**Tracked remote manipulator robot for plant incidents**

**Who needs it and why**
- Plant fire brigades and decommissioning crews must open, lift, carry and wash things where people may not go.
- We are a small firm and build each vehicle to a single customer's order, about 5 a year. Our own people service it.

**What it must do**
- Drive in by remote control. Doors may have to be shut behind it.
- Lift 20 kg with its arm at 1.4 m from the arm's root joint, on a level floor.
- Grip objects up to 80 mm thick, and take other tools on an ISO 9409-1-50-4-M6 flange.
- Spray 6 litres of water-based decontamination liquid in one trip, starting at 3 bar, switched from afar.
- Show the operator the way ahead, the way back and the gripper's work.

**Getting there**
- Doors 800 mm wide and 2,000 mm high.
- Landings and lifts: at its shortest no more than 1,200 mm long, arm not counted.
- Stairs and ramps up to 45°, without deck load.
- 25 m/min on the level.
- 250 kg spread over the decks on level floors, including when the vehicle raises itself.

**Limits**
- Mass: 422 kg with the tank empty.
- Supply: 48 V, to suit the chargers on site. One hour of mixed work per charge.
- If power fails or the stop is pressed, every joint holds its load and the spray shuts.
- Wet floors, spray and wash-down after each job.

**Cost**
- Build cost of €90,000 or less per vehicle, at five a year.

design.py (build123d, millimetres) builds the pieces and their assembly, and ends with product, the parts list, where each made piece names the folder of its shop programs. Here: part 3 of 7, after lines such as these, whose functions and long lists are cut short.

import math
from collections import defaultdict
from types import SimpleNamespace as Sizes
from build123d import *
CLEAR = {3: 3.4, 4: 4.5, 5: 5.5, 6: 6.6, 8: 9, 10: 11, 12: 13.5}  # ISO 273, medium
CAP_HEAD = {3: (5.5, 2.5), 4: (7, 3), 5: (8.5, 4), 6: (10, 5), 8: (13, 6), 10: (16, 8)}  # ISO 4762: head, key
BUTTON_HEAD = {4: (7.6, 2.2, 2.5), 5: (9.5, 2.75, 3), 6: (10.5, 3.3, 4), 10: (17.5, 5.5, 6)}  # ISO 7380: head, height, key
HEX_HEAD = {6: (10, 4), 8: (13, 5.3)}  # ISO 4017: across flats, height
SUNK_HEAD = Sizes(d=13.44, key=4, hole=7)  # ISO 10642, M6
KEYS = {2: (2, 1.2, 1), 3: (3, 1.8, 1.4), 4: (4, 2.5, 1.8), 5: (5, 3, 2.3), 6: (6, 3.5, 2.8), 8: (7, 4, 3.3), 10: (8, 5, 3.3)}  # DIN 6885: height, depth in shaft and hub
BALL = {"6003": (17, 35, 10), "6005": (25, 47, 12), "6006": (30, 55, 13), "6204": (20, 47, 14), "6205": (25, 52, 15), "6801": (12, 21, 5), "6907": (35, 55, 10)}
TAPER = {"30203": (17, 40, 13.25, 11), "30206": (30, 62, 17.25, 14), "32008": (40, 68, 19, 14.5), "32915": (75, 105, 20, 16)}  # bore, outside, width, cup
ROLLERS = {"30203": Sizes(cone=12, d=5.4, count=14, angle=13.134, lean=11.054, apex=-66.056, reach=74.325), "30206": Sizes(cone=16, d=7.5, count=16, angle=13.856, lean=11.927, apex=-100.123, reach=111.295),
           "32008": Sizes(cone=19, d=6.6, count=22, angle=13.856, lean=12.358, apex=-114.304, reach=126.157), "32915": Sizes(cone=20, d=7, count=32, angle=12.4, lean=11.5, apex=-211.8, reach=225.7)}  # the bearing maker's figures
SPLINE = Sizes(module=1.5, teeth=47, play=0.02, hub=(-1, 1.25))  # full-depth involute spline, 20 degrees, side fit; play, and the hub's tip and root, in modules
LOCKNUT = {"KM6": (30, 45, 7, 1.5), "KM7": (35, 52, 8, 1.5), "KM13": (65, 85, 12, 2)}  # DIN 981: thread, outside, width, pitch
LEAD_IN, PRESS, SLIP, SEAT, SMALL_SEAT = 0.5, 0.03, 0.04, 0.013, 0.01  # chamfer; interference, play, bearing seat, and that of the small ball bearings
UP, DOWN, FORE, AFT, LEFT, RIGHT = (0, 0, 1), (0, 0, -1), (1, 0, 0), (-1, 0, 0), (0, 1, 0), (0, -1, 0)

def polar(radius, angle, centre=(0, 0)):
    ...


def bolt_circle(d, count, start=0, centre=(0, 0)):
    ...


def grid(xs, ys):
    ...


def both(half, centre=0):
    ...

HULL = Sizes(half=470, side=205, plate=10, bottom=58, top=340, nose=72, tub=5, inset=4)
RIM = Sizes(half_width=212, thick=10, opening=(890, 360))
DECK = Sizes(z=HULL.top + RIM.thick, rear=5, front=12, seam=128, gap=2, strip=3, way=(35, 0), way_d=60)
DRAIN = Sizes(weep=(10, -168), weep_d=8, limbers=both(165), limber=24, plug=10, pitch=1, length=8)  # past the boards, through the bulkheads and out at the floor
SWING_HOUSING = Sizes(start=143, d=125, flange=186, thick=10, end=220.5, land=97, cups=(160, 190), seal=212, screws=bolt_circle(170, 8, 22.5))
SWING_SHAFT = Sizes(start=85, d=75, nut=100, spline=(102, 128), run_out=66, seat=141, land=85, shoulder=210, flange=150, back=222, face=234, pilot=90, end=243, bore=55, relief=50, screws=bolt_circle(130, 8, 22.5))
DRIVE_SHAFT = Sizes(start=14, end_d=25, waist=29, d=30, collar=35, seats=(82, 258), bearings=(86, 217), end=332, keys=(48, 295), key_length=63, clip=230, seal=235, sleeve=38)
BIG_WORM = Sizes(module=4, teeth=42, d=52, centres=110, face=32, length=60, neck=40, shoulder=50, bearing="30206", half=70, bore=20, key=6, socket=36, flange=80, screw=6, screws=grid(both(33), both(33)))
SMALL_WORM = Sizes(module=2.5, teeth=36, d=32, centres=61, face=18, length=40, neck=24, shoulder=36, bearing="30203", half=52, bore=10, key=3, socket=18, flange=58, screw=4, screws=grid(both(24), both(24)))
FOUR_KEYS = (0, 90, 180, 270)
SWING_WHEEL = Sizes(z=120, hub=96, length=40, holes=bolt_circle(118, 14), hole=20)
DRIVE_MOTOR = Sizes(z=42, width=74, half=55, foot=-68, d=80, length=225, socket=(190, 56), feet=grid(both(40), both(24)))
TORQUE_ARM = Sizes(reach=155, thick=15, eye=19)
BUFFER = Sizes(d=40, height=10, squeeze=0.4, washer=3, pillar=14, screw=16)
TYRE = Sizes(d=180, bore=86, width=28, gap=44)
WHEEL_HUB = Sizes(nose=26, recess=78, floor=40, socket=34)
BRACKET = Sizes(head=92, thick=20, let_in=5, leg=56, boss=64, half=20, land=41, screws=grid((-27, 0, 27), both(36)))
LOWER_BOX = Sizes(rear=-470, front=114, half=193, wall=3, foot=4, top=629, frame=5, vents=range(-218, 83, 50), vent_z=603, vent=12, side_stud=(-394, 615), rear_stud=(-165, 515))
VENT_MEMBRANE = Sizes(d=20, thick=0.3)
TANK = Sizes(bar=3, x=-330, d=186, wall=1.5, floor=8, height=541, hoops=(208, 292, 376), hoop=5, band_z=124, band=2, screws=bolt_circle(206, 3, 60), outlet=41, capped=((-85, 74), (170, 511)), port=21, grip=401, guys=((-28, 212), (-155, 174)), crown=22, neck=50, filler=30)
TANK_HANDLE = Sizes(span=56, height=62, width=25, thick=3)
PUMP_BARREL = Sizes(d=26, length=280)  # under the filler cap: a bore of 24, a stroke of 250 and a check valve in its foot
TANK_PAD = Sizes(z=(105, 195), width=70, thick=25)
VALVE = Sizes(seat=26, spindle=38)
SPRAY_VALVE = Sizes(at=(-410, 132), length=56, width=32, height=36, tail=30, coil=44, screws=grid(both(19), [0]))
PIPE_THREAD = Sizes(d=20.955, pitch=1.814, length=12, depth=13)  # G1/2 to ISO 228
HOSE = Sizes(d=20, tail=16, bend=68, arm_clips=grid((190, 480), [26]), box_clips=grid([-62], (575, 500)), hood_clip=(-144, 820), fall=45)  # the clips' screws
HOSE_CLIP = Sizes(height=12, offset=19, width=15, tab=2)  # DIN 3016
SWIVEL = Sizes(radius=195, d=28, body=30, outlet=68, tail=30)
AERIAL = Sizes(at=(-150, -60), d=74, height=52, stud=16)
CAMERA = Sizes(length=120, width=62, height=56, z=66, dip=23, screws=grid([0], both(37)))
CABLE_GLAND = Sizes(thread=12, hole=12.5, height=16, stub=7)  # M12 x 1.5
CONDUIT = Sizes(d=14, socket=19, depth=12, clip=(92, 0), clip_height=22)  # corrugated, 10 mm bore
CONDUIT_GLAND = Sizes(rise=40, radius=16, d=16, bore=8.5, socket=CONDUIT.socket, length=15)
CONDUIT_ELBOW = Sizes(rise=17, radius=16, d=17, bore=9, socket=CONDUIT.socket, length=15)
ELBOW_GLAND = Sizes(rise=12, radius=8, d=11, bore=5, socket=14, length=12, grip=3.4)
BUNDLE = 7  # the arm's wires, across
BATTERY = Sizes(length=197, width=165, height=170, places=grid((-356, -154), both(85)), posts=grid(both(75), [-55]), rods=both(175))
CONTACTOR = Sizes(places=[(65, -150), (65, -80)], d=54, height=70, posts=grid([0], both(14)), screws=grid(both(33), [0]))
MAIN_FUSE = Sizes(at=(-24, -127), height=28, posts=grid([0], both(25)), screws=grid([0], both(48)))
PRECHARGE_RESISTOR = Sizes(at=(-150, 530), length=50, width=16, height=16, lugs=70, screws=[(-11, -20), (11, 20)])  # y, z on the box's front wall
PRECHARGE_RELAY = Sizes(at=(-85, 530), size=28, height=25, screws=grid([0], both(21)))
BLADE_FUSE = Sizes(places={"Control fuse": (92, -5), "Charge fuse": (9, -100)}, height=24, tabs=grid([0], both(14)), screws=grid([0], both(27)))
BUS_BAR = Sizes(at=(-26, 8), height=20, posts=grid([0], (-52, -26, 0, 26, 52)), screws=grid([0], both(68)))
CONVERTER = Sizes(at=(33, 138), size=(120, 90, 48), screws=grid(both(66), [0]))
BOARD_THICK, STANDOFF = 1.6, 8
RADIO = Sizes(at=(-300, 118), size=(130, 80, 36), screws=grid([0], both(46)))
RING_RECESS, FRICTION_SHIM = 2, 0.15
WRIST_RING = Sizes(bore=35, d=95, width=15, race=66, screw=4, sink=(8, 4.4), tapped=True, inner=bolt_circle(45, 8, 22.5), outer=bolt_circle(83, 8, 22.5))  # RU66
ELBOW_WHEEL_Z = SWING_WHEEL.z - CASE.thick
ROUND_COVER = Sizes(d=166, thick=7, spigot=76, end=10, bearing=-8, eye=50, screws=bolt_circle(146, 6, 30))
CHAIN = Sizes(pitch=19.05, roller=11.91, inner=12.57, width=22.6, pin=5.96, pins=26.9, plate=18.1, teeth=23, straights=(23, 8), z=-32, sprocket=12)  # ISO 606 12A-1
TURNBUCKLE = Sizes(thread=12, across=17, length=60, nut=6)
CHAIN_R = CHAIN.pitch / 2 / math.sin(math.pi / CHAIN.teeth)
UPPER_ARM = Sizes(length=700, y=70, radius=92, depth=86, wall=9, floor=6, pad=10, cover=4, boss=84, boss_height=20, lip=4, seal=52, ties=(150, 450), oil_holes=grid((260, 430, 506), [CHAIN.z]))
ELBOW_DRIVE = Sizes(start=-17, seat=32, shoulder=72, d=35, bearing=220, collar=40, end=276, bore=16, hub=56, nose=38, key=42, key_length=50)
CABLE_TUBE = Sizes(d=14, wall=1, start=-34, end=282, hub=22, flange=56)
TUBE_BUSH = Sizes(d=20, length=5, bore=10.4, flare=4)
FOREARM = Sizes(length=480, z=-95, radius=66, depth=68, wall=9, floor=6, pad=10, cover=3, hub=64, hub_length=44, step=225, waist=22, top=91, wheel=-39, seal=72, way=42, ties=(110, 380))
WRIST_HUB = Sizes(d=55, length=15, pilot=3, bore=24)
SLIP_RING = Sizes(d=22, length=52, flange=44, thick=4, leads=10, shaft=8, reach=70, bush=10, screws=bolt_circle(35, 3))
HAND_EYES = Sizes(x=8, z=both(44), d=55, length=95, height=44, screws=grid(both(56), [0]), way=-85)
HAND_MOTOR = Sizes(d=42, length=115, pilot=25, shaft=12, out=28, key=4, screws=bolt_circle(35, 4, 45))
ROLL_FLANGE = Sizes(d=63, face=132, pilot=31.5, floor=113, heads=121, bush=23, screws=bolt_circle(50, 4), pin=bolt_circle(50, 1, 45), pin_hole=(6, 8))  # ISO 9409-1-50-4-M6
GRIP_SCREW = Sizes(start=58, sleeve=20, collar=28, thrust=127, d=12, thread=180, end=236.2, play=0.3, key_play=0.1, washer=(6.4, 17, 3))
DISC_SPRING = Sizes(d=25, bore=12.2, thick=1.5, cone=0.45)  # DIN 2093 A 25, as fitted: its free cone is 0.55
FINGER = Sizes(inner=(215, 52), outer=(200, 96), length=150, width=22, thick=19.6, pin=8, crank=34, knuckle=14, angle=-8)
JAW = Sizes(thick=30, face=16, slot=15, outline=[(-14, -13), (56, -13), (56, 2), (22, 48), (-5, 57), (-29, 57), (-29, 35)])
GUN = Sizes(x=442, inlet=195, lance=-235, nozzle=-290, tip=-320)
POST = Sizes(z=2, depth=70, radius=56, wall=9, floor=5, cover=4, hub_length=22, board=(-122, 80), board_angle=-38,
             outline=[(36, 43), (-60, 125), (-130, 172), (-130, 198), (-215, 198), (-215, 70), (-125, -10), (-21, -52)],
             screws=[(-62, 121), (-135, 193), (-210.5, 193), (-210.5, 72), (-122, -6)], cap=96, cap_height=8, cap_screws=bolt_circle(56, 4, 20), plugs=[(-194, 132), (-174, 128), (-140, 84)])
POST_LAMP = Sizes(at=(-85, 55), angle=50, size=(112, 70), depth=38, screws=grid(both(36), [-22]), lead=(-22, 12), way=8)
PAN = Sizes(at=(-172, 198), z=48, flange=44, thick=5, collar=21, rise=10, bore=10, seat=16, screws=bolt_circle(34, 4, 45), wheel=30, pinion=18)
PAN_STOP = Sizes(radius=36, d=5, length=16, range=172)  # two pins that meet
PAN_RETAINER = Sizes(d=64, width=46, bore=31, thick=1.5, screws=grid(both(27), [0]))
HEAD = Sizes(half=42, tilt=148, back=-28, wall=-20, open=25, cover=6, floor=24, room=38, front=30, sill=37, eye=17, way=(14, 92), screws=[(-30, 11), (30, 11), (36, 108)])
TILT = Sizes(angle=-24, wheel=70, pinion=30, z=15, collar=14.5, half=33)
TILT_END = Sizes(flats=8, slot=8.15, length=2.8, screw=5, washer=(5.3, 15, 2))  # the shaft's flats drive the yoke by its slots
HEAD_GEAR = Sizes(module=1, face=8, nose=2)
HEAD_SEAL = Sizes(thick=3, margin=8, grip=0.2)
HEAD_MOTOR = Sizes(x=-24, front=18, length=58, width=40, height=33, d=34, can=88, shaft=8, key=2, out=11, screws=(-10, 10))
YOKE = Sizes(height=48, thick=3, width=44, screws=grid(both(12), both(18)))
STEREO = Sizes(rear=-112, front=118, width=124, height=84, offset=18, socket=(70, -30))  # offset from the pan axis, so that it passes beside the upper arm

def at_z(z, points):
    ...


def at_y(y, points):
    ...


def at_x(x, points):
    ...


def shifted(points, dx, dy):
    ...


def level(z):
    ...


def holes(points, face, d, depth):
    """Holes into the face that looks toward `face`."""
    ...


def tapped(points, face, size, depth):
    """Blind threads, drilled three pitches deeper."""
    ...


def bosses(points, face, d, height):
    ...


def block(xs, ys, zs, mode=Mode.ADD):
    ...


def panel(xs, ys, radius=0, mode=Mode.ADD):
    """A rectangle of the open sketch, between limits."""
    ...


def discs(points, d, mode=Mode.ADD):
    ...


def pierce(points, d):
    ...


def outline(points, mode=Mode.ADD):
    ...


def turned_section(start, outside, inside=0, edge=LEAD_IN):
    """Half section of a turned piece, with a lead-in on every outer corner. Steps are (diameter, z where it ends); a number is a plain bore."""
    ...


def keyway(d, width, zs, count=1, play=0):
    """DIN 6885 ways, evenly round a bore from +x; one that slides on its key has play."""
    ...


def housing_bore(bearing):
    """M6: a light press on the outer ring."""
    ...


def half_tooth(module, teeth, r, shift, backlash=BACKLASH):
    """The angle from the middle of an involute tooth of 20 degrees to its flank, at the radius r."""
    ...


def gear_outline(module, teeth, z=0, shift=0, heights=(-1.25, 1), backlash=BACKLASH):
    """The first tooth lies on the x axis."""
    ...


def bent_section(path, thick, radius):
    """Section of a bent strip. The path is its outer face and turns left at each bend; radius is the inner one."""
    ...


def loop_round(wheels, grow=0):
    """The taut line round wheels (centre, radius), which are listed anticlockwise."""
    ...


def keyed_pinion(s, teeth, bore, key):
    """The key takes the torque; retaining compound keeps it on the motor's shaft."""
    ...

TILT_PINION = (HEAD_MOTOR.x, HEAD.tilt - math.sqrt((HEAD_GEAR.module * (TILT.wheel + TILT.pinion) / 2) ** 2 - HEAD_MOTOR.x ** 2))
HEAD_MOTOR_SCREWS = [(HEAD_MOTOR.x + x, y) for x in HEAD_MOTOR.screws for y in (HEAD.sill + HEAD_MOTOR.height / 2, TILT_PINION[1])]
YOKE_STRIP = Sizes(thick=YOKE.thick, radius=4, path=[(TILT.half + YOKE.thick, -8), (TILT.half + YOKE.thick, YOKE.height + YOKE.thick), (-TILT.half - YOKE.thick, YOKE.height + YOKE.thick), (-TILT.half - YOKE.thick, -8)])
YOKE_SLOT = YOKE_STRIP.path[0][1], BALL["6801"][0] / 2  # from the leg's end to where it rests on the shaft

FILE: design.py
def make_elbow_cap():
    """Gives the wires room to turn into the elbow shaft."""
    with BuildPart() as cap:
        revolve(turned_section(0, [(POST.cap, 5), (POST.cap - 20, POST.cap_height)], [(36, 5), (0, POST.cap_height)], edge=1), Axis.Z)
        holes(at_z(0, POST.cap_screws), DOWN, CLEAR[4], POST.cap_height)
    return cap.part


def make_pan_spindle():
    s, d = PAN, BALL["6003"][0]
    with BuildPart() as spindle:
        revolve(turned_section(-3, [(14 - SLIP, 0), (s.flange, s.thick), (s.collar, s.rise), (d + SMALL_SEAT, s.rise + 2 * BALL["6003"][2] - 0.5), (s.seat + PRESS, s.rise + HEAD.floor + HEAD_GEAR.nose + HEAD_GEAR.face)], s.bore), Axis.Z)
        holes(at_z(s.thick, s.screws), UP, CLEAR[4], s.thick)
    return spindle.part


def head_gear(teeth, bore, *nose):
    """The nose bears on a bearing's inner ring."""
    s = HEAD_GEAR
    with BuildPart() as gear:
        extrude(gear_outline(s.module, teeth), amount=s.face)
        bosses([(0, 0, 0)], DOWN, *nose)
        Hole(bore / 2)
    return gear.part


def make_pan_gear():
    return head_gear(PAN.wheel, PAN.seat, PAN.collar, HEAD.floor + HEAD_GEAR.nose - 2 * BALL["6003"][2])


def make_pan_pinion():
    return keyed_pinion(HEAD_GEAR, PAN.pinion, HEAD_MOTOR.shaft, HEAD_MOTOR.key)


def make_tilt_gear():
    return head_gear(TILT.wheel, BALL["6801"][0], TILT.collar, HEAD_GEAR.nose)


def make_tilt_pinion():
    return keyed_pinion(HEAD_GEAR, TILT.pinion, HEAD_MOTOR.shaft, HEAD_MOTOR.key)


def head_outline(z):
    with BuildSketch(level(z)) as shape:
        panel(both(HEAD.half), (0, HEAD.tilt))
        discs([(0, HEAD.tilt)], 2 * HEAD.half)
    return shape.sketch


def make_head_housing():
    """Its y is the pan axis."""
    s, (_, cup, width) = HEAD, BALL["6003"]
    with BuildPart() as housing:
        extrude(head_outline(s.back), amount=s.open - s.back)
        with BuildSketch(level(s.wall)):
            panel((-s.room, s.front), (s.floor, s.tilt), 5.5)
            discs([(0, s.tilt)], 2 * s.room)
            panel((-s.half, 0), (s.sill, TILT_PINION[1] + HEAD_MOTOR.width / 2 + 0.5))  # the two gearboxes reach out through this window
        extrude(amount=s.open - s.wall, mode=Mode.SUBTRACT)
        holes([(0, 0, 0)], RIGHT, cup - 4, s.floor)
        holes([(0, 0, 0)], RIGHT, housing_bore("6003"), 2 * width)
        holes([(PAN_STOP.radius, 0, 0)], RIGHT, PAN_STOP.d, PAN_STOP.length / 2)
        tapped(at_y(0, PAN_RETAINER.screws), RIGHT, 4, 10)
        holes([(0, s.tilt, s.wall)], UP, housing_bore("6801"), BALL["6801"][2])
        holes([(0, s.tilt, s.wall)], UP, s.eye, s.wall - s.back)
        holes(at_z(s.wall, HEAD_MOTOR_SCREWS), UP, CLEAR[4], s.wall - s.back)
        holes(at_z(s.wall, [s.way]), UP, CABLE_GLAND.thread, s.wall - s.back)
        tapped(at_z(s.open, s.screws), UP, 4, 8)
    return housing.part


def make_pan_retainer():
    """Shuts the pan bearings' outer rings in the housing, so that the head may hang upside down."""
    s = PAN_RETAINER
    with BuildPart() as retainer:
        with BuildSketch():
            Circle(s.d / 2)
            Rectangle(s.d, s.width, mode=Mode.INTERSECT)
            pierce([(0, 0)], s.bore)
            pierce(s.screws, CLEAR[4])
        extrude(amount=s.thick)
    return retainer.part


def make_head_cover():
    with BuildPart() as cover:
        extrude(head_outline(0), amount=HEAD.cover)
        holes([(0, HEAD.tilt, 0)], DOWN, housing_bore("6801"), BALL["6801"][2])
        holes([(0, HEAD.tilt, 0)], DOWN, HEAD.eye, HEAD.cover)
        holes(at_z(0, HEAD.screws), DOWN, CLEAR[4], HEAD.cover)
    return cover.part


def make_head_seal():
    """Hugs both gearboxes and shuts the housing's window round them; its x is the housing's z."""
    s, motor = HEAD_SEAL, HEAD_MOTOR
    with BuildPart() as seal:
        with BuildSketch():
            panel((HEAD.back, HEAD.open + HEAD.cover), (HEAD.sill - s.margin, TILT_PINION[1] + motor.width / 2 + s.margin), 3)
            with Locations(Pos(0, HEAD.sill + motor.height / 2), Pos(HEAD.wall + motor.height / 2, TILT_PINION[1]) * Rot(0, 0, 90)):
                Rectangle(motor.width - s.grip, motor.height - s.grip, mode=Mode.SUBTRACT)
        extrude(amount=s.thick)
    return seal.part


def make_tilt_shaft():
    """Its flats are a little shorter than the yoke is thick, so the screws clamp the legs on their shoulders."""
    s, d, end = TILT, BALL["6801"][0], TILT.half + TILT_END.length
    with BuildPart() as shaft:
        revolve(turned_section(-end, [(d + SMALL_SEAT, HEAD.wall), (s.collar, s.z), (d + PRESS, HEAD.open - 0.5), (d + SMALL_SEAT, end)]), Axis.Z)
        for side, out in grid((1, -1), (1, -1)):
            block((side * TILT_END.flats / 2, side * d), both(d), (out * s.half, out * end), Mode.SUBTRACT)
        tapped([(0, 0, end)], UP, TILT_END.screw, 12)
        tapped([(0, 0, -end)], DOWN, TILT_END.screw, 12)
    return shaft.part


def make_camera_yoke():
    """Its x is the tilt axis; its legs slide down over the shaft's flats."""
    s = YOKE
    with BuildPart() as yoke:
        extrude(bent_section(YOKE_STRIP.path, s.thick, YOKE_STRIP.radius), amount=s.width / 2, both=True)
        block(both(TILT.half + s.thick), YOKE_SLOT, both(TILT_END.slot / 2), Mode.SUBTRACT)
        holes([(z, s.height, x) for x, z in s.screws], RIGHT, CLEAR[4], s.thick)
    return yoke.part


# ---- Bought parts

def hex_socket(z, across, depth):
    with BuildSketch(level(z)) as socket:
        RegularPolygon(across / 2, 6, major_radius=False)
    extrude(socket.sketch, amount=-depth, mode=Mode.SUBTRACT)


def hexagon(z, across, height):
    with BuildSketch(level(z)) as flats:
        RegularPolygon(across / 2, 6, major_radius=False)
    extrude(flats.sketch, amount=height)


def make_cap_screw(size, length):
    head, key = CAP_HEAD[size]
    with BuildPart() as screw:
        bosses([(0, 0, 0)], UP, head, size)
        bosses([(0, 0, 0)], DOWN, size, length)
        hex_socket(size, key, 0.55 * size)
    return screw.part


def make_button_screw(size, length):
    head, height, key = BUTTON_HEAD[size]
    with BuildPart() as screw:
        with BuildSketch(Plane.XZ):
            outline([(0, -length), (size / 2, -length), (size / 2, 0), (head / 2, 0), (head / 2, 0.3 * height), (0.25 * head, height), (0, height)])
        revolve(axis=Axis.Z)
        hex_socket(height, key, 0.6 * height)
    return screw.part


def make_hex_screw(size, length):
    with BuildPart() as screw:
        hexagon(0, *HEX_HEAD[size])
        bosses([(0, 0, 0)], DOWN, size, length)
    return screw.part


def make_sunk_screw(size, length):
    s = SUNK_HEAD
    with BuildPart() as screw:
        with BuildSketch(Plane.XZ):
            outline([(0, -length), (size / 2, -length), (size / 2, (size - s.d) / 2), (s.d / 2, 0), (0, 0)])
        revolve(axis=Axis.Z)
        hex_socket(0, s.key, 2.5)
    return screw.part


def make_drain_plug():
    with BuildPart() as plug:
        bosses([(0, 0, 0)], DOWN, DRAIN.plug, DRAIN.length)
        hex_socket(0, 5, 4)
    return plug.part


def make_vent_membrane():
    """Lets the charging gas out, and no water in."""
    with BuildPart() as membrane:
        bosses([(0, 0, 0)], UP, VENT_MEMBRANE.d, VENT_MEMBRANE.thick)
    return membrane.part


def make_nut(size, across, height):
    with BuildPart() as nut:
        hexagon(0, across, height)
        Hole(size / 2)
    return nut.part


def make_lock_nut(size, across, flats, height):
    with BuildPart() as nut:
        hexagon(0, across, flats)
        with Locations((0, 0, (flats + height) / 2)):
            Cone(0.47 * across, 0.4 * across, height - flats)
        Hole(size / 2)
    return nut.part


def make_ring(bore, d, width):
    with BuildPart() as ring:
        bosses([(0, 0, 0)], UP, d, width)
        Hole(bore / 2)
    return ring.part


def make_dowel(d, length, thread=None):
    with BuildPart() as dowel:
        revolve(turned_section(0, [(d + 0.012, length)]), Axis.Z)  # m6
        if thread:
            tapped([(0, 0, 0)], DOWN, thread, 2 * thread)
    return dowel.part


def make_friction_shim(ring, hub):
    with BuildPart() as shim:
        with BuildSketch():
            Circle(hub / 2 - 0.5)
            pierce([(0, 0)], ring.bore + 0.2)
            pierce(ring.inner, CLEAR[ring.screw])
        extrude(amount=FRICTION_SHIM)
    return shim.part


def make_disc_spring():
    s = DISC_SPRING
    with BuildPart() as spring:
        with BuildSketch(Plane.XZ):
            outline([(s.d / 2, 0), (s.d / 2, s.thick), (s.bore / 2, s.thick + s.cone), (s.bore / 2, s.cone)])
        revolve(axis=Axis.Z)
    return spring.part


def make_deck_seal():
    with BuildPart() as strip:
        block((-DECK.strip, 0), both(RIM.half_width), (0, DECK.rear + LOWER_BOX.foot))
    return strip.part


def make_hose_clip():
    """A closed band; its screw is z, and the hose runs along x beside it."""
    s = HOSE_CLIP
    with BuildPart() as clip:
        with BuildSketch():
            Circle(s.width / 2)
            panel(both(s.width / 2), (0, s.offset))
            pierce([(0, 0)], CLEAR[5])
        extrude(amount=s.tab)
        bosses([(-s.width / 2, s.offset, s.height)], FORE, 2 * s.height - 0.4, s.width)
        holes([(s.width / 2, s.offset, s.height)], FORE, HOSE.d, s.width)
    return clip.part


def make_hose_swivel():
    """The half that is screwed into its arm, with the tail upward."""
    s = SWIVEL
    with BuildPart() as swivel:
        revolve(turned_section(-s.body, [(s.d, 0), (22, 12), (HOSE.tail, 12 + s.tail)], [(16.1, -20.05), (22.1, -11.95), (10, 12 + s.tail)]), Axis.Z)
    return swivel.part


def make_swivel_elbow():
    """The half that turns after the hose."""
    s = SWIVEL
    with BuildPart() as elbow:
        revolve(turned_section(-s.outlet - 12, [(s.d - 2, -s.body - 0.1), (16, -20), (22, -12)]), Axis.Z)
        bosses([(0, 0, -s.outlet)], FORE, HOSE.tail, s.d / 2 + s.tail)
        holes([(0, 0, 0)], UP, 10, s.outlet + 6)
        holes([(s.d / 2 + s.tail, 0, -s.outlet)], FORE, 9.5, s.d / 2 + s.tail)
    return elbow.part


def make_battery_rod():
    with BuildPart() as rod:
        bosses([(0, 0, 0)], DOWN, 6, 185)
    return rod.part


def make_shoulder_screw():
    with BuildPart() as screw:
        revolve(turned_section(-JAW.thick - 11, [(6, -JAW.thick), (FINGER.pin - SLIP, 0), (13, 5.5)], edge=0.3), Axis.Z)
        hex_socket(5.5, 4, 3)
    return screw.part


def make_standoff():
    with BuildPart() as standoff:
        hexagon(0, 5.5, STANDOFF)
        bosses([(0, 0, 0)], DOWN, 3, 5)
        holes([(0, 0, STANDOFF)], UP, 3, 6)
    return standoff.part


def make_key(width, length):
    """As it lies in a shaft along z, its underside on x = 0."""
    with BuildPart() as key:
        with BuildSketch(Plane.YZ):
            SlotOverall(length, width, rotation=90)
        extrude(amount=KEYS[width][0])
    return key.part


def make_locknut(name):
    thread, d, width, _ = LOCKNUT[name]
    with BuildPart() as nut:
        revolve(turned_section(0, [(d - 8, 1), (d, width)], thread, edge=0), Axis.Z)
        with PolarLocations(d / 2, 4):
            Box(5, 6, 3 * width, mode=Mode.SUBTRACT)
    return nut.part


def make_circlip():
    with BuildPart() as clip:
        with BuildSketch():
            Circle(58 / 2)
            pierce([(0, -1)], 49)
            panel(both(5), (-30, 0), mode=Mode.SUBTRACT)
        extrude(amount=2)
    return clip.part


def make_seal(bore, d, width):
    r, lip = d / 2 + 0.1, bore / 2
    with BuildPart() as seal:
        with BuildSketch(Plane.XZ):
            outline([(lip + 1, 0), (r, 0), (r, width), (r - 1.5, width), (r - 1.5, 1.5), (lip + 2.5, 1.5), (lip + 2.5, width - 1), (lip, width - 1), (lip, width - 2)])
        revolve(axis=Axis.Z)
    return seal.part


def race(radius, pitch, width, ridge):
    edge = pitch + (0.05 if radius > pitch else 0)
    with BuildSketch(Plane.XZ) as section:
        outline([(radius, 0), (edge, 0), (edge, width / 2 - ridge), (edge + ridge, width / 2), (edge, width / 2 + ridge), (edge, width), (radius, width)])
    return section.sketch


def make_ball_ring(name, outer):
    bore, d, width = BALL[name]
    with BuildPart() as ring:
        revolve(race((d if outer else bore) / 2, bore / 2 + 0.2 * (d - bore), width, width / 4), Axis.Z)
    return ring.part


def make_slewing_ring(s, outer):
    with BuildPart() as ring:
        revolve(race((s.d if outer else s.bore) / 2, s.race / 2, s.width, s.width / 4), Axis.Z)
        mouths = at_z(s.width, s.outer if outer else s.inner)
        if s.tapped and not outer:
            holes(mouths, UP, s.screw, s.width)
        else:
            holes(mouths, UP, CLEAR[s.screw], s.width)
            holes(mouths, UP, *s.sink)
    return ring.part

def make_taper_cup(name):
    """Its back lies on z = 0."""
    (_, d, _, width), s = TAPER[name], ROLLERS[name]
    slope = math.tan(math.radians(s.angle))
    with BuildPart() as cup:
        bosses([(0, 0, 0)], UP, d, width)
        fillet(cup.edges().filter_by(GeomType.CIRCLE).sort_by(Axis.Z)[0], 1)
        with Locations((0, 0, width / 2)):
            Cone(0.04 - s.apex * slope, 0.04 + (width - s.apex) * slope, width, mode=Mode.SUBTRACT)
    return cup.part


def make_taper_cone(name):
    """Inner ring with its rollers and cage."""
    (bore, d, width, _), s = TAPER[name], ROLLERS[name]
    taper, lean = math.radians(s.angle - s.lean), math.radians(s.lean)
    long, low, high = 0.68 * s.cone, width - 0.87 * s.cone, width - 0.19 * s.cone
    small, large = [(z - s.apex) * math.tan(lean - taper) + 0.05 for z in (low, high)]
    cage, flare, sheet = (bore + d) / 4 + 0.2 * s.d, 0.41 * s.cone * math.tan(lean), 0.12 * s.d
    with BuildPart() as cone:
        with Locations((0, 0, (low + high) / 2)):
            Cone(*both(flare, cage), 0.82 * s.cone)
            Cone(*both(flare, cage - sheet), 0.82 * s.cone, mode=Mode.SUBTRACT)
        with Locations(*[Rot(0, 0, 360 * k / s.count) * Pos(0, 0, s.apex) * Rot(0, s.lean, 0) * Pos(0, 0, s.reach) for k in range(s.count)]):
            Cone(*[z * math.tan(taper) for z in both(long / 2, s.reach)], long)
        with BuildSketch(Plane.XZ):
            outline([(bore / 2, width - s.cone), (small + sheet, width - s.cone), (small + sheet, low), (small, low), (large, high), (large + 0.35 * s.d, high), (large + 0.35 * s.d, width), (bore / 2, width)])
        revolve(axis=Axis.Z)
        fillet(cone.edges().filter_by(GeomType.CIRCLE).group_by(Axis.Z)[-1].sort_by(SortBy.RADIUS)[0], 1)
    return cone.part


def make_flanged_bush():
    with BuildPart() as bush:
        revolve(turned_section(-8, [(ROLL_FLANGE.bush + PRESS, 0), (30, 1.5)], GRIP_SCREW.sleeve, edge=0.3), Axis.Z)
    return bush.part


def worm_wheel_rim(worm, z):
    """A throated rim, centred on z. Its teeth lean by the lead angle and rise toward both faces, so that they wrap round the worm and touch it along a line."""
    module, teeth = worm.module, worm.teeth
    pitch, hob = module * teeth / 2, worm.d / 2 + 1.25 * module
    with BuildPart() as gap:
        for h in [k * (worm.face + 1) / 6 for k in range(-3, 4)]:
            shift, middle = (hob - math.sqrt(hob ** 2 - h ** 2)) / module, 180 / teeth + math.degrees(h * module / worm.d / pitch)
            radii = [pitch + (shift + height) * module for height in (-1.25, 0, 1.35)]
            flanks = [[polar(r, middle + side * (180 / teeth - half_tooth(module, teeth, r, shift))) for r in radii] for side in (-1, 1)]
            with BuildSketch(level(z + h)):
                with BuildLine():
                    for flank, end in zip(flanks, (-1, 0)):
                        ThreePointArc(*flank)
                        Line(flanks[0][end], flanks[1][end])
                make_face()
        loft()
    with BuildPart() as rim:
        with Locations((0, 0, z)):
            Cylinder(pitch + 1.5 * module, worm.face)
            Torus(worm.centres, worm.d / 2 - module, mode=Mode.SUBTRACT)
        with PolarLocations(0, teeth):
            add(gap.part, mode=Mode.SUBTRACT)
    return rim.part


def make_worm_wheel():
    s = SWING_WHEEL
    ends = both(s.length / 2, s.z)
    with BuildPart() as wheel:
        add(worm_wheel_rim(BIG_WORM, s.z))
        holes([(0, 0, ends[1])], UP, s.hub - 4, s.length)
        revolve(turned_section(ends[0], [(s.hub, ends[1])]), Axis.Z)
        extrude(gear_outline(SPLINE.module, SPLINE.teeth, ends[0], heights=SPLINE.hub, backlash=0), amount=s.length, mode=Mode.SUBTRACT)
        holes(at_z(ends[1], s.holes), UP, s.hole, s.length)
    return wheel.part


def make_elbow_worm_wheel():
    s, start = ELBOW_DRIVE, ROUND_COVER.bearing + BALL["6006"][2] + 7
    with BuildPart() as wheel:
        add(worm_wheel_rim(BIG_WORM, ELBOW_WHEEL_Z))
        holes([(0, 0, s.shoulder)], UP, s.hub - 4, s.shoulder)
        revolve(turned_section(start, [(s.hub, s.shoulder)], s.seat), Axis.Z)
        keyway(s.seat, 8, (start, s.shoulder), len(FOUR_KEYS))
        holes(at_z(s.shoulder, bolt_circle(106, 8, 22.5)), UP, 25, s.shoulder)
    return wheel.part


def make_wrist_worm_wheel():
    seat = -FOREARM.pad - WRIST_RING.width - FOREARM.wheel
    with BuildPart() as wheel:
        add(worm_wheel_rim(SMALL_WORM, 0))
        revolve(turned_section(0, [(WRIST_HUB.d, seat - FRICTION_SHIM), (WRIST_RING.bore - SLIP, seat + WRIST_HUB.pilot)]), Axis.Z)
        Hole(WRIST_HUB.bore / 2)
        holes(at_z(seat, WRIST_RING.inner), UP, CLEAR[4], seat + SMALL_WORM.face)
    return wheel.part


def output_bore(d, inside):
    holes([(0, 0, 2)], UP, d + 4.1, inside)
    holes([(0, 0, -inside / 2 + 0.05)], UP, d + 10.1, inside / 2 + 0.1)


def make_gearmotor(s):
    """Planetary stage, motor, brake, encoder and amplifier in line behind a square flange on z = 0."""
    w = s.worm
    _, pilot, width, _ = TAPER[w.bearing]
    steps = [step for z in s.seams[::-1] for step in ((s.d, -z - 1), (s.d - 3, -z + 1))] + [(s.d, -7)]
    with BuildPart() as motor:
        with BuildSketch():
            RectangleRounded(w.flange, w.flange, 6)
            pierce(w.screws, CLEAR[w.screw])
        extrude(amount=-8)
        revolve(turned_section(-s.length, steps, edge=3), Axis.Z)
        bosses([(0, 0, 0)], UP, pilot - SLIP, w.half - w.shoulder - width)
        holes([(0, 0, 3)], UP, pilot - 8, 3)
        output_bore(w.bore, 30)
        if s.socket:
            x, z = s.socket
            block((s.d / 2 - 4, x + 10), both(10), (z, z - 24 * s.out))
    return motor.part


def keyed_output(d, key, inside, out, keyed):
    with BuildPart() as shaft:
        revolve(turned_section(-inside, [(d + 10, -inside / 2), (d + 4, 0), (d, out)]), Axis.Z)
        block((0, d / 2 + KEYS[key][0] - KEYS[key][1]), both(key / 2), (out - keyed, out - 1))
    return shaft.part


def make_gearmotor_shaft(s):
    return keyed_output(s.worm.bore, s.worm.key, 30, s.reach + s.worm.socket + 3, s.worm.socket - 2)


def make_drive_gearmotor():
    s = DRIVE_MOTOR
    with BuildPart() as motor:
        with BuildSketch():
            panel(both(s.half), (s.foot, s.half), 6)
            pierce([(0, 0)], 45.1)
        extrude(amount=s.width / 2, both=True)
        holes([(0, 0, 8.05)], UP, 90.1, 16.1)
        bosses([(s.half, 0, 0)], FORE, s.d, s.length - s.half)
        block((s.socket[0], s.socket[0] + 24), (s.d / 2 - 4, s.socket[1] + 14), both(14))
        holes(at_y(s.foot, s.feet), RIGHT, 8, 20)
    return motor.part


def make_drive_gearmotor_output():
    ends = both(DRIVE_MOTOR.width / 2)
    with BuildPart() as output:
        revolve(turned_section(ends[0], [(45, -8), (90, 8), (45, ends[1])], DRIVE_SHAFT.end_d), Axis.Z)
        keyway(DRIVE_SHAFT.end_d, 8, ends)
    return output.part


def make_hand_gearmotor():
    s = HAND_MOTOR
    with BuildPart() as motor:
        revolve(turned_section(-s.length, [(s.d - 2, -55), (s.d, 0), (s.pilot - SLIP, 2)]), Axis.Z)
        output_bore(s.shaft, 20)
        holes(at_z(0, s.screws), UP, 4, 9)
    return motor.part


def make_hand_gearmotor_shaft():
    return keyed_output(HAND_MOTOR.shaft, HAND_MOTOR.key, 20, HAND_MOTOR.out, 14)


def make_head_gearmotor():
    s = HEAD_MOTOR
    with BuildPart() as motor:
        with BuildSketch():
            panel((s.front - s.length, s.front), both(s.width / 2), 3)
        extrude(amount=-s.height)
        bosses([(s.front - s.length, 0, -s.height / 2)], AFT, s.d - 2, s.can)
        bosses(at_x(s.front - s.length - s.can, bolt_circle(24, 2, 45, (0, -s.height / 2))), AFT, 5, 5)  # the can's tie screws
        holes([(0, 0, 0)], UP, s.shaft + 0.1, 24)
        holes(at_z(-s.height, grid(s.screws, [0])), DOWN, 4, 10)
        holes(at_y(-s.width / 2, grid(s.screws, [-s.height / 2])), RIGHT, 4, 10)
    return motor.part


def make_head_gearmotor_shaft():
    s = HEAD_MOTOR
    with BuildPart() as shaft:
        revolve(turned_section(-24, [(s.shaft, s.out)]), Axis.Z)
        block((0, s.shaft / 2 + KEYS[s.key][0] - KEYS[s.key][1]), both(s.key / 2), (3, s.out - 1))
    return shaft.part


def make_slip_ring():
    """The stator, on its flange."""
    s = SLIP_RING
    with BuildPart() as stator:
        revolve(turned_section(0, [(s.flange, s.thick), (s.d, s.length)], [(0, s.leads + 3.95), (s.shaft + 6.1, s.length - 3.95), (s.shaft + 0.1, s.length)], edge=0), Axis.Z)
        holes(at_z(0, s.screws), DOWN, 4, s.thick)
    return stator.part


def make_slip_ring_rotor():
    s = SLIP_RING
    with BuildPart() as rotor:
        revolve(turned_section(s.leads + 4, [(s.shaft + 6, s.length - 4), (s.shaft, s.reach)]), Axis.Z)
    return rotor.part


def make_chain():
    """A length round each sprocket. Two turnbuckles join and tension them, take up 25 mm each, and stay on the straights through the elbow's range."""
    s, t, centres = CHAIN, TURNBUCKLE, UPPER_ARM.length
    wheels = [((0, 0), CHAIN_R), ((centres, 0), CHAIN_R)]
    arc = [polar(CHAIN_R, 180 + 360 * k / s.teeth) for k in range(-(s.teeth // 4), s.teeth // 4 + 1)]
    upper, lower = ([arc[0][0] + k * s.pitch for k in range(1, count + 1)] for count in s.straights)
    rollers = arc + grid(upper, [CHAIN_R]) + grid(lower, [-CHAIN_R])
    rollers += [(centres - x, -y) for x, y in rollers]
    gaps = [(upper[-1], centres - lower[-1], CHAIN_R), (lower[-1], centres - upper[-1], -CHAIN_R)]
    with BuildPart() as chain:
        with BuildSketch(level(s.inner / 2), level(-s.width / 2)):
            add(Face(loop_round(wheels, s.plate / 2)))
            add(Face(loop_round(wheels, -s.plate / 2)), mode=Mode.SUBTRACT)
            for start, end, y in gaps:
                panel((start + s.pitch, end - s.pitch), both(s.plate, y), mode=Mode.SUBTRACT)
        extrude(amount=(s.width - s.inner) / 2)
        bosses(at_z(-s.inner / 2, rollers), UP, s.roller, s.inner)
        bosses(at_z(-s.pins / 2, rollers), UP, s.pin, s.pins)
        for start, end, y in gaps:
            for xs in ((start + s.pitch / 2, start + s.pitch), (end - s.pitch, end - s.pitch / 2)):
                block(xs, both(s.plate / 2, y), both(s.inner / 2))
            bosses([(start + s.pitch, y, 0)], FORE, t.thread, end - start - 2 * s.pitch)
            with BuildSketch(Plane.YZ.offset((start + end) / 2)), Locations((y, 0)):
                RegularPolygon(t.across / 2, 6, major_radius=False, rotation=30)
            extrude(amount=t.length / 2 + t.nut, both=True)
    return chain.part


def terminal_studs(points, z):
    bosses(at_z(z, points), UP, 16, 4)
    bosses(at_z(z + 4, points), UP, 6, 10)


def mounting_foot(xs, ys, screws, size=4):
    with BuildSketch() as foot:
        panel(xs, ys, 4)
        pierce(screws, CLEAR[size])
    extrude(foot.sketch, amount=4)


def make_battery():
    s = BATTERY
    with BuildPart() as battery:
        with BuildSketch():
            RectangleRounded(s.length, s.width, 5)
        extrude(amount=s.height)
        terminal_studs(s.posts, s.height)
    return battery.part


def make_contactor():
    s = CONTACTOR
    with BuildPart() as contactor:
        mounting_foot(both(39), both(12), s.screws)
        bosses([(0, 0, 0)], UP, s.d, s.height)
        terminal_studs(s.posts, s.height)
    return contactor.part


def make_precharge_resistor():
    s = PRECHARGE_RESISTOR
    with BuildPart() as resistor:
        mounting_foot(both(s.width), both(s.length / 2), s.screws)
        block(both(s.width / 2 - 1), both(s.length / 2), (0, s.height))
        bosses([(0, -s.lugs / 2, s.height / 2)], LEFT, 4, s.lugs)
    return resistor.part


def make_precharge_relay():
    s = PRECHARGE_RELAY
    with BuildPart() as relay:
        mounting_foot(both(s.size / 2), both(s.size - 1), s.screws)
        block(both(s.size / 2), both(s.size / 2), (0, s.height))
    return relay.part


def make_main_fuse():
    s = MAIN_FUSE
    with BuildPart() as holder:
        mounting_foot(both(15), both(55), s.screws)
        block(both(15), both(40), (0, s.height))
        block(both(9), both(12), (s.height, s.height + 10))
        terminal_studs(s.posts, s.height)
    return holder.part


def make_blade_fuse():
    s = BLADE_FUSE
    with BuildPart() as holder:
        mounting_foot(both(10), both(32), s.screws)
        block(both(10), both(21), (0, s.height))
        block(both(9), both(3), (s.height, s.height + 10))
    return holder.part


def make_bus_bar():
    s = BUS_BAR
    with BuildPart() as bar:
        mounting_foot(both(12), both(74), s.screws)
        block(both(12), both(62), (0, s.height))
        terminal_studs(s.posts, s.height)
    return bar.part


def make_converter():
    length, width, height = CONVERTER.size
    with BuildPart() as converter:
        mounting_foot(both(length / 2 + 12), both(width / 2), CONVERTER.screws)
        block(both(length / 2), both(width / 2), (0, height))
        with Locations((0, 0, height)), GridLocations(0, 12, 1, 7):
            Box(length, 7, 20, mode=Mode.SUBTRACT)
    return converter.part


def make_radio():
    length, width, height = RADIO.size
    with BuildPart() as radio:
        mounting_foot(both(length / 2), both(width / 2 + 12), RADIO.screws)
        block(both(length / 2), both(width / 2), (0, height))
    return radio.part


def make_aerial():
    s = AERIAL
    with BuildPart() as aerial:
        bosses([(0, 0, 0)], UP, s.d, s.height)
        fillet(aerial.edges().sort_by(Axis.Z)[-1], 16)
        bosses([(0, 0, 0)], DOWN, s.stud, 14)
    return aerial.part


def make_stop_button():
    with BuildPart() as button:
        revolve(turned_section(-40, [(20, -14), (22, 0), (30, 10), (20, 18), (40, 32)], edge=2), Axis.Z)
    return button.part


def make_isolator():
    with BuildPart() as switch:
        revolve(turned_section(-40, [(21, -14), (22, 0), (44, 12)], edge=1), Axis.Z)
        block(both(24), both(5), (12, 32))
    return switch.part


def make_charge_socket():
    with BuildPart() as socket:
        revolve(turned_section(-24, [(20, -14), (22, 0), (34, 6), (30, 36)], edge=1), Axis.Z)
    return socket.part


def make_tube_bush():
    """Covers the tube's edge with a bell mouth."""
    s = TUBE_BUSH
    with BuildPart() as bush:
        revolve(turned_section(-8, [(CABLE_TUBE.d - 2 * CABLE_TUBE.wall + 0.1, 0), (s.d, s.length)], s.bore, edge=0), Axis.Z)
        fillet(bush.edges().filter_by(GeomType.CIRCLE).group_by(Axis.Z)[-1].sort_by(SortBy.RADIUS)[0], s.flare)
    return bush.part


def quarter_bend(s, spigot, depth):
    """A hollow neck over a spigot; it turns from z to x at the height s.rise, and ends in a socket."""
    foot = s.rise - s.radius
    bosses([(0, 0, 0)], DOWN, spigot, depth)
    bosses([(0, 0, 0)], UP, s.d, foot)
    with BuildSketch(level(foot)) as neck:
        Circle(s.d / 2)
        pierce([(0, 0)], s.bore)
    revolve(neck.sketch, Axis((s.radius, 0, foot), LEFT), 90)
    bosses([(s.radius, 0, s.rise)], FORE, s.socket, s.length)
    holes([(s.radius + s.length, 0, s.rise)], FORE, s.bore, s.length)
    holes([(0, 0, foot)], UP, s.bore, foot + depth)


def make_conduit_elbow():
    s = CONDUIT_ELBOW
    with BuildPart() as elbow:
        quarter_bend(s, CABLE_TUBE.d - 2 * CABLE_TUBE.wall + 0.1, 8)
        holes([(s.radius + s.length, 0, s.rise)], FORE, CONDUIT.d, CONDUIT.depth)
    return elbow.part


def make_conduit_gland():
    s = CONDUIT_GLAND
    with BuildPart() as gland:
        hexagon(0, CONDUIT.socket + 1, 4)
        quarter_bend(s, CABLE_GLAND.thread, CABLE_GLAND.stub)
        holes([(s.radius + s.length, 0, s.rise)], FORE, CONDUIT.d, CONDUIT.depth)
    return gland.part


def make_elbow_gland():
    s = ELBOW_GLAND
    with BuildPart() as gland:
        hexagon(0, CABLE_GLAND.thread + 3, 3)
        quarter_bend(s, CABLE_GLAND.thread, CABLE_GLAND.stub)
        bosses([(s.radius + s.length, 0, s.rise)], AFT, s.socket, s.length / 2)
        holes([(s.radius + s.length, 0, s.rise)], FORE, s.grip, s.length)
    return gland.part


def make_conduit_clip():
    """A ring on a stud; the conduit runs along x."""
    s = CONDUIT
    with BuildPart() as clip:
        hexagon(0, 8, s.clip_height - s.d / 2)
        bosses([(0, 0, 0)], DOWN, 5, 8)
        bosses([(-6, 0, s.clip_height)], FORE, s.d + 8, 12)
        holes([(6, 0, s.clip_height)], FORE, s.d + 0.1, 12)
    return clip.part


def make_cable_gland(bore, s=CABLE_GLAND):
    with BuildPart() as gland:
        hexagon(0, s.thread + 4, 4)
        revolve(turned_section(-s.stub, [(s.thread, 6), (s.thread + 3, s.height)], edge=1), Axis.Z)
        Hole(bore / 2)
    return gland.part


def make_breather():
    s = CABLE_GLAND
    with BuildPart() as breather:
        hexagon(0, s.thread + 4, 3)
        revolve(turned_section(-s.stub, [(s.thread, 3), (s.thread + 3, 7)], edge=1), Axis.Z)
        holes([(0, 0, -s.stub)], DOWN, 7, s.stub + 3)
    return breather.part


def make_tie_mount():
    """The bundle runs along x, over the bridge."""
    with BuildPart() as mount:
        block(both(8), both(8), (0, 1.5))
        block(both(5), both(3), (1.5, 5))
        block(both(2.8), both(3), (1.5, 3.5), Mode.SUBTRACT)
    return mount.part


def make_driving_camera():
    s = CAMERA
    body = Plane(Pos(0, 0, s.z) * Rot(0, 90 + s.dip, 0))
    with BuildPart() as camera:
        mounting_foot(both(30), both(48), s.screws, 5)
        block(both(22), both(18), (0, s.z - 10))
        with BuildSketch(body):
            RectangleRounded(s.height, s.width, 16)
        extrude(amount=s.length / 2, both=True)
        with BuildSketch(body.offset(s.length / 2)):
            RectangleRounded(s.height - 6, s.width - 6, 13)
            Circle(14, mode=Mode.SUBTRACT)
        extrude(amount=-8, mode=Mode.SUBTRACT)
    return camera.part


def make_hand_eye(window):
    s = HAND_EYES
    with BuildPart() as eye:
        mounting_foot(both(63), both(12), s.screws)
        block(both(25), both(10), (0, s.height))
        bosses([(-s.length / 2, 0, s.height)], FORE, s.d, s.length)
        holes([(s.length / 2, 0, s.height)], FORE, window, 6)
    return eye.part


def make_post_lamp():
    s = POST_LAMP
    length, width = s.size
    with BuildPart() as lamp:
        with BuildSketch():
            RectangleRounded(length, width, 4)
        extrude(amount=s.depth)
        chamfer(lamp.edges().group_by(Axis.Z)[-1], 2)
        block((length / 2 - 4, length / 2), both(width / 2 - 7), (5, s.depth - 6), Mode.SUBTRACT)  # its window
        holes(at_z(0, s.screws), DOWN, 4, 9)
        bosses(at_z(0, [s.lead]), DOWN, s.way - 0.5, POST.cover + 1)  # the leads' outlet
    return lamp.part


def make_stereo_camera():
    """Twin camera in one housing, with its lamp and microphone on the roof; y is up."""
    s = STEREO
    with BuildPart() as camera:
        with BuildSketch(Plane.YZ.offset(s.rear)):
            panel((0, s.height), both(s.width / 2), 6)
        extrude(amount=s.front - s.rear)
        block((s.front - 14, s.front), (3, s.height - 3), both(s.width / 2 - 4), Mode.SUBTRACT)
        bosses(at_x(s.front - 14, grid([s.height / 2], both(31))), FORE, 44, 8)
        block((s.front - 78, s.front + 4), (s.height, s.height + 44), (-10, 56))
        holes([(s.front + 4, s.height + 23, 23)], FORE, 34, 5)
        block((s.front - 140, s.front - 92), (s.height, s.height + 16), (10, 56))
        bosses([(s.rear, *s.socket)], AFT, 18, 6)
        holes(at_y(0, shifted(YOKE.screws, 0, -s.offset)), RIGHT, 4, 9)
    return camera.part


def make_tank_valve():
    """Ball valve with pressure gauge and hose tail; z runs out from the tank, x is up."""
    z = VALVE.spindle
    with BuildPart() as valve:
        hexagon(0, 28, 62)
        holes([(0, 0, 0)], DOWN, PIPE_THREAD.d, PIPE_THREAD.depth)
        bosses([(0, 0, z)], FORE, 16, 44)
        bosses([(58, -12, z)], LEFT, 42, 24)
        bosses([(0, 0, z)], LEFT, 16, 25)
        bosses([(0, 25, z)], LEFT, 34, 2.95)
        bosses([(-10.5, 26, z + 10), (10, 26, z - 10.5)], LEFT, 3, 6)  # the lever's stops
        holes([(0, 28, z)], LEFT, 8.1, 10)
        holes([(0, 20.05, z)], LEFT, 12.1, 4.1)
        bosses([(0, 0, 62)], UP, 16, 18)
        holes([(0, 0, 0)], DOWN, 12, 80)
    return valve.part


def make_valve_lever():
    with BuildPart() as lever:
        block(both(9), (28, 34), (28, 125))
        fillet(lever.edges().filter_by(Axis.Y), 6)
        for y, d, height in ((16, 12, 4), (20, 8, 8), (34, 13, 5)):
            bosses([(0, y, VALVE.spindle)], LEFT, d, height)
    return lever.part


def make_tank_pad():
    s = TANK_PAD
    with BuildPart() as pad:
        with BuildSketch(Plane.YZ):
            panel(both(s.width / 2), s.z, 14)
        extrude(amount=-TANK.d / 2 - s.thick)
        fillet(pad.faces().sort_by(Axis.X)[0].edges(), 6)
        holes([(0, 0, TANK.height)], UP, TANK.d, TANK.height)
    return pad.part


def make_port_cap():
    """Its floor is a flat seal, which tightens on the end of the port."""
    with BuildPart() as cap:
        hexagon(0, 25, 16)
        holes([(0, 0, 0)], DOWN, PIPE_THREAD.d, PIPE_THREAD.length)
    return cap.part


def make_spray_valve():
    """Hangs under the stand with its coil lying inward. A spring shuts it when the current fails"""
    s = SPRAY_VALVE
    z, end = -s.height / 2, s.length / 2 + s.tail
    with BuildPart() as valve:
        block(both(s.length / 2), both(s.width / 2), (-s.height, 0))
        fillet(valve.edges().filter_by(Axis.Z), 4)
        bosses([(-end, 0, z)], FORE, 16, 2 * end)
        bosses([(0, -s.width / 2, z)], RIGHT, s.width, s.coil)
        holes([(end, 0, z)], FORE, 10, 2 * end)
        holes(at_z(0, s.screws), UP, 4, 8)
    return valve.part


def make_filler_cap():
    """Screws into the tank's crown; the loop is the pump's handle."""
    s = TANK_HANDLE
    with BuildPart() as cap:
        revolve(turned_section(-PUMP_BARREL.length, [(PUMP_BARREL.d, -10), (TANK.filler, 0), (44, 12), (16, 24)], edge=1), Axis.Z)
        with BuildSketch(Plane.XZ):
            panel(both(s.span / 2), (20, 20 + s.height), 9)
            panel(both(s.span / 2 - 2 * s.thick), (20 + 2 * s.thick, 20 + s.height - 2 * s.thick), 4, Mode.SUBTRACT)
        extrude(amount=s.width / 2, both=True)
    return cap.part


JAW_AT = polar(FINGER.length, FINGER.angle, FINGER.inner)


def make_spray_gun():
    s = GUN
    with BuildPart() as gun:
        block((JAW_AT[0] + 22, s.x), both(JAW_AT[1] - JAW.face), both(15))  # the block that the jaws take
        block((s.x - 18, s.x + 30), (-45, 105), both(20))
        bosses([(s.x + 50, -35, 0)], LEFT, 52, 125)
        bosses([(s.x - 10, 100, 0)], LEFT, 46, s.inlet - 100)
        bosses([(s.x, 0, 0)], RIGHT, 20, -s.lance)
        bosses([(s.x, s.lance, 0)], RIGHT, 36, s.lance - s.nozzle)
        bosses([(s.x, s.nozzle, 0)], RIGHT, 27, s.nozzle - s.tip)
        holes([(s.x, s.tip, 0)], RIGHT, 6, 20)
    return gun.part


# ---- Assembly: every copy gets its place, its body and its step
# Screws go in with threadlocker; the valve, the drain plug, the shaft sleeves, and screws and dowels through an outer wall with sealant
# Flanges, decks and covers lie on liquid gasket; gears, chain and open bearings are packed with grease
# Each range is the joint's own. The controller also keeps the links off each other, the tank and the hose's end, which no range here says

places, bodies = defaultdict(list), defaultdict(list, hull=[])
joins, joints, stops, couples, loops, drives, wheels = [], [], [], [], [], [], []
FLIP = Rot(180, 0, 0)


def lift(z):
    return Pos(0, 0, z)


def turn(angle):
    return Rot(0, 0, angle)


def frame(origin, z_dir, x_dir=None):
    return Location(Plane(origin=origin, x_dir=x_dir, z_dir=z_dir))


def spot(at, point=(0, 0, 0)):
    return [round(v, 4) for v in (at * Pos(*point)).position]


def heading(at, way=UP):
    return [round(v, 7) for v in (at * Pos(*way)).position - at.position]


def place_of(copy):
    name, _, number = copy.rpartition("-")
    return places[name][int(number) - 1]


class Bench:
    """A run of assembly steps. Ways and paths are in the coordinates of the piece that is put; keywords such as weld= or press= name what it is joined to."""

    def __init__(self, body):
        self.body, self.steps, self.first = body, [], None

    def copy(self, name, at, body=None):
        places[name].append(at)
        copy = f"{name}-{len(places[name])}"
        bodies[body or self.body].append(copy)
        self.first = self.first or copy
        return copy

    def step(self, copies, at, way=UP, travel=40, path=None, how=None, **joined):
        move = {"path": [heading(at, leg) for leg in path]} if path else {"from": heading(at, way), "travel": travel}
        self.steps.append({"put": copies, **(how if how and "in_place" in how else {**move, **(how or {})})})
        joins.extend([copies[0], other, kind] for kind, others in joined.items() for other in ([others] if isinstance(others, str) else others))
        return copies

    def put(self, name, at, *move, body=None, **more):
        return self.step([self.copy(name, at, body)], at, *move, **more)[0]

    def several(self, name, at, points, face=UP, travel=None, body=None, path=None):
        travel = travel or path or int(name.rpartition("x")[2]) + 2
        return self.step([self.copy(name, at * frame(p, face), body) for p in points], at, face, travel, path)

    def singly(self, name, at, points):
        for point in points:
            self.several(name, at, [point])

    def group(self, bench, at, *move, **more):
        name = f"{bench.first} set {len(bench.steps)}"
        self.first = self.first or bench.first
        self.steps.append({"group": name, "steps": bench.steps})
        return self.step(["@" + name], at, *move, **more)[0]

    def bearing(self, name, at, way, inner_body, seat=None, outer_body=None, travel=40):
        """Gives the inner ring; the outer one is pressed into its seat."""
        rings = [self.copy(f"{name} outer ring", at, outer_body), self.copy(f"{name} inner ring", at, inner_body)]
        return self.step(rings, at, way, travel, press=seat or [])[1]

    def motor(self, name, at, shaft_at, shaft_body, *move, **more):
        return self.step([self.copy(name, at), self.copy(f"{name} shaft", shaft_at, shaft_body)], at, *move, **more)

    def dowels(self, name, at, points, length, *pieces):
        """Driven in from above until their ends lie at these points."""
        for point in points:
            self.put(name, at * Pos(*point) * FLIP, DOWN, length + 5, press=pieces)

    def key(self, width, length, at, d, z, shaft, body=None):
        return self.put(f"Key {width}x{length}", at * Pos(d / 2 - KEYS[width][1], 0, z), FORE, 10, body=body, press=shaft)

    def board(self, name, at, sizes, path=None):
        self.several("Standoff", at, at_z(0, sizes.holes), UP, 10, path=path)
        board = self.put(name, at * lift(STANDOFF), UP, 250, path)
        self.several("Cap screw M3x6", at, at_z(STANDOFF + BOARD_THICK, sizes.holes), path=path)
        return board

    def gland(self, at, wall, name="Small gland", nut="Gland nut"):
        gland = self.put(name, at, UP, 15)
        self.put(nut, at * lift(-wall) * FLIP, UP, 15)
        return gland

    def bolt(self, at, over, wall):
        """An M5 screw through a wall and what lies `over` it, with a nut behind."""
        self.several("Button screw M5x12", at, [(0, 0, over)])
        self.several("Nut M5", at, [(0, 0, -wall)], DOWN, 15)

    def hose_clip(self, at, wall):
        clip = self.put("Hose clip", at)
        self.bolt(at, HOSE_CLIP.tab, wall)
        return clip

    def tie_mount(self, at, on, bundle=BUNDLE):
        """Gives the hold that a harness takes there."""
        return {"tie": self.put("Tie mount", at, UP, 10, glue=on), "at": spot(at, (0, 0, 5 + bundle / 2)), "along": heading(at, FORE)}


def hinge(name, on, at, way=UP, kind="hinge", **more):
    joints.append({"name": name, "type": kind, "on": on, "moves": name, "at": spot(at), "axis": heading(at, way), **more})


def depth_of(body):
    return next((1 + depth_of(joint["on"]) for joint in joints if joint["moves"] == body), 0)


def couple(follows, drive, ratio, *between):
    couples.append({"follows": follows, "drive": drive, "ratio": ratio, "between": list(between)})


def drive(joint, motor, rated, peak, speed, **more):
    drives.append({"joint": joint, "by": motor, "rated": rated, "peak": peak, "speed": speed, "brake": True, **more})


def in_mesh(s, centre):
    """Place of a pinion at `centre`, turned to mesh with a wheel whose first tooth lies on x."""
    angle = math.degrees(math.atan2(centre[1], centre[0]))
    return Pos(*centre) * turn(angle * (1 + s.wheel / s.pinion) + 180 + 180 / s.pinion)


def fit_worm(bench, worm, names, at, toward, wheel, angle, joint, housing, socket, half=None, sense=1, later=None, sideways=0):
    """Worm, bearings, cap and gearmotor over the wheel at `at`, which stands turned by `angle`; the motor lies toward +x or -x."""
    body, half, span = f"{joint} worm", half or worm.half, worm.shoulder + TAPER[worm.bearing][2]
    axis = at * frame((0, worm.centres, 0), (toward, 0, 0), RIGHT)
    spun = axis * turn(toward * (angle - 90) * worm.teeth)
    shaft = bench.put(names[0], spun, UP, half + span + 5, body=body, how={"lead": round(math.pi * worm.module, 4), "at": spot(axis)})
    for end in (axis, axis * FLIP):
        joins.append([bench.bearing(f"Bearing {worm.bearing}", end * lift(-span), DOWN, body, housing, travel=60), shaft, "press"])
        if half > worm.half:
            bench.put("Worm spacer", end * lift(worm.half - half - span), DOWN, 70)
    screw = f"Cap screw M{worm.screw}x{2 * worm.screw + 8}"
    bench.put(f"{names[0]} cap", axis * lift(-half), DOWN)
    bench.several(screw, axis, at_z(-half - 8, worm.screws), DOWN)
    case_at = at * frame((toward * half, worm.centres, 0), (-toward, 0, 0), socket)
    out = half - worm.half + worm.socket + 5
    motor = (later or bench).motor(names[1], case_at, spun * lift(half) * FLIP, body, path=[(0, 0, -out), (-100, 0, 0)])
    for x, y in worm.screws:
        (later or bench).several(screw, axis, [(x, y, half + 8)], path=sideways and [(0, 0, 18), (math.copysign(9, x), 0, 0), (0, sideways, 0)])
    hinge(body, bench.body, axis)
    couple(body, joint, sense * toward * worm.teeth, shaft, wheel)
    return motor


def fit_cartridge(bench, at, shaft_at, body):
    """Housing, taper roller bearings, seal and hollow shaft go in from outside, worm wheel and locknut from inside."""
    s, unit = SWING_HOUSING, Bench(bench.body)
    housing = unit.put("Swing housing", at)
    cones = [unit.bearing("Bearing 32915", seat, UP, body, housing) for seat in (at * lift(s.cups[1]), at * lift(s.cups[0]) * FLIP)]
    unit.put("Seal 85x105", at * lift(s.seal + 8) * FLIP, DOWN, press=housing)
    unit.put("Swing shaft", shaft_at, UP, 140, body=body, press=cones)
    bench.group(unit, at, UP, 130)
    bench.several("Cap screw M6x20", at, at_z(HULL.side + s.thick, s.screws))
    overhead = heading(shaft_at.inverse(), (0, 0, 300))
    wheel = bench.put("Worm wheel", shaft_at, body=body, path=[(0, 0, -60), overhead])
    bench.put("Locknut KM13", at * lift(SWING_SHAFT.nut) * FLIP, body=body, path=[(0, 0, 20), (0, -300, 0)])
    return wheel


def fit_drive_motor(bench, at, shaft_at, body):
    s, unit, arm_at = TORQUE_ARM, Bench(bench.body), at * frame((0, DRIVE_MOTOR.foot, 0), LEFT, FORE)
    eye = arm_at * Pos(s.reach, 0)
    unit.put("Torque arm", arm_at)
    floor, top = -s.thick - BUFFER.height, BUFFER.height - BUFFER.squeeze
    for name, z, way in (("Buffer", 0, UP), ("Buffer", floor, DOWN), ("Buffer pillar", floor, UP), ("Buffer washer", top, UP), ("Pillar screw", top + BUFFER.washer, UP)):
        unit.put(name, eye * lift(z), way)
    motor = unit.motor("Drive gearmotor", at, shaft_at, body, LEFT)
    unit.several("Cap screw M8x30", arm_at, at_z(-s.thick, DRIVE_MOTOR.feet), DOWN)
    bench.group(unit, arm_at, UP, 320)
    bench.put("Buffer screw", eye * lift(floor - HULL.tub) * FLIP, UP, 20)
    return motor


def fit_drive_shaft(bench, at, swing, body):
    s, unit, swing_shaft = DRIVE_SHAFT, Bench(body), f"Swing shaft-{len(places['Swing shaft'])}"
    shaft = unit.put("Drive shaft", at)
    for name, z, way, seat in zip(("Bearing 6005", "Bearing 6006"), s.bearings, (DOWN, UP), (None, swing_shaft)):
        joins.append([unit.bearing(name, at * lift(z), way, body, seat, swing, 120), shaft, "press"])
    unit.key(8, s.key_length, at, s.end_d, s.keys[0], shaft)
    bench.group(unit, at, UP, 240)
    bench.put("Circlip 55", at * lift(s.clip), UP, 110, body=swing, snap=swing_shaft)
    bench.put("Shaft sleeve", at * lift(s.clip), UP, 110, body=body)
    bench.put("Seal 38x55", at * lift(s.seal + 7) * FLIP, DOWN, 110, body=swing, press=swing_shaft)
    bench.key(8, s.key_length, at, s.end_d, s.keys[1], shaft, body)


def fit_wheel_half(bench, at, body):
    half = Bench(body)
    tyre = half.put("Tyre", at * lift((TYRE.gap + TYRE.width) / 2), glue=half.put("Wheel hub", at))
    bench.group(half, at)
    bench.several("Cap screw M8x20", at, [(0, 0, WHEEL_HUB.floor)], body=body)
    return tyre


def road_wheel(at, swing, body):
    """With its inner half only: the outer one follows the track."""
    unit, (_, _, width) = Bench(body), BALL["6204"]
    bracket = unit.put("Wheel bracket", at, body=swing)
    first = unit.bearing("Bearing 6204", at * lift(-BRACKET.half), DOWN, body, bracket, swing)
    axle = unit.put("Wheel axle", at, UP, 60, press=first)
    joins.append([unit.bearing("Bearing 6204", at * lift(BRACKET.half - width), UP, body, bracket, swing), axle, "press"])
    fit_wheel_half(unit, at * FLIP, body)
    return unit
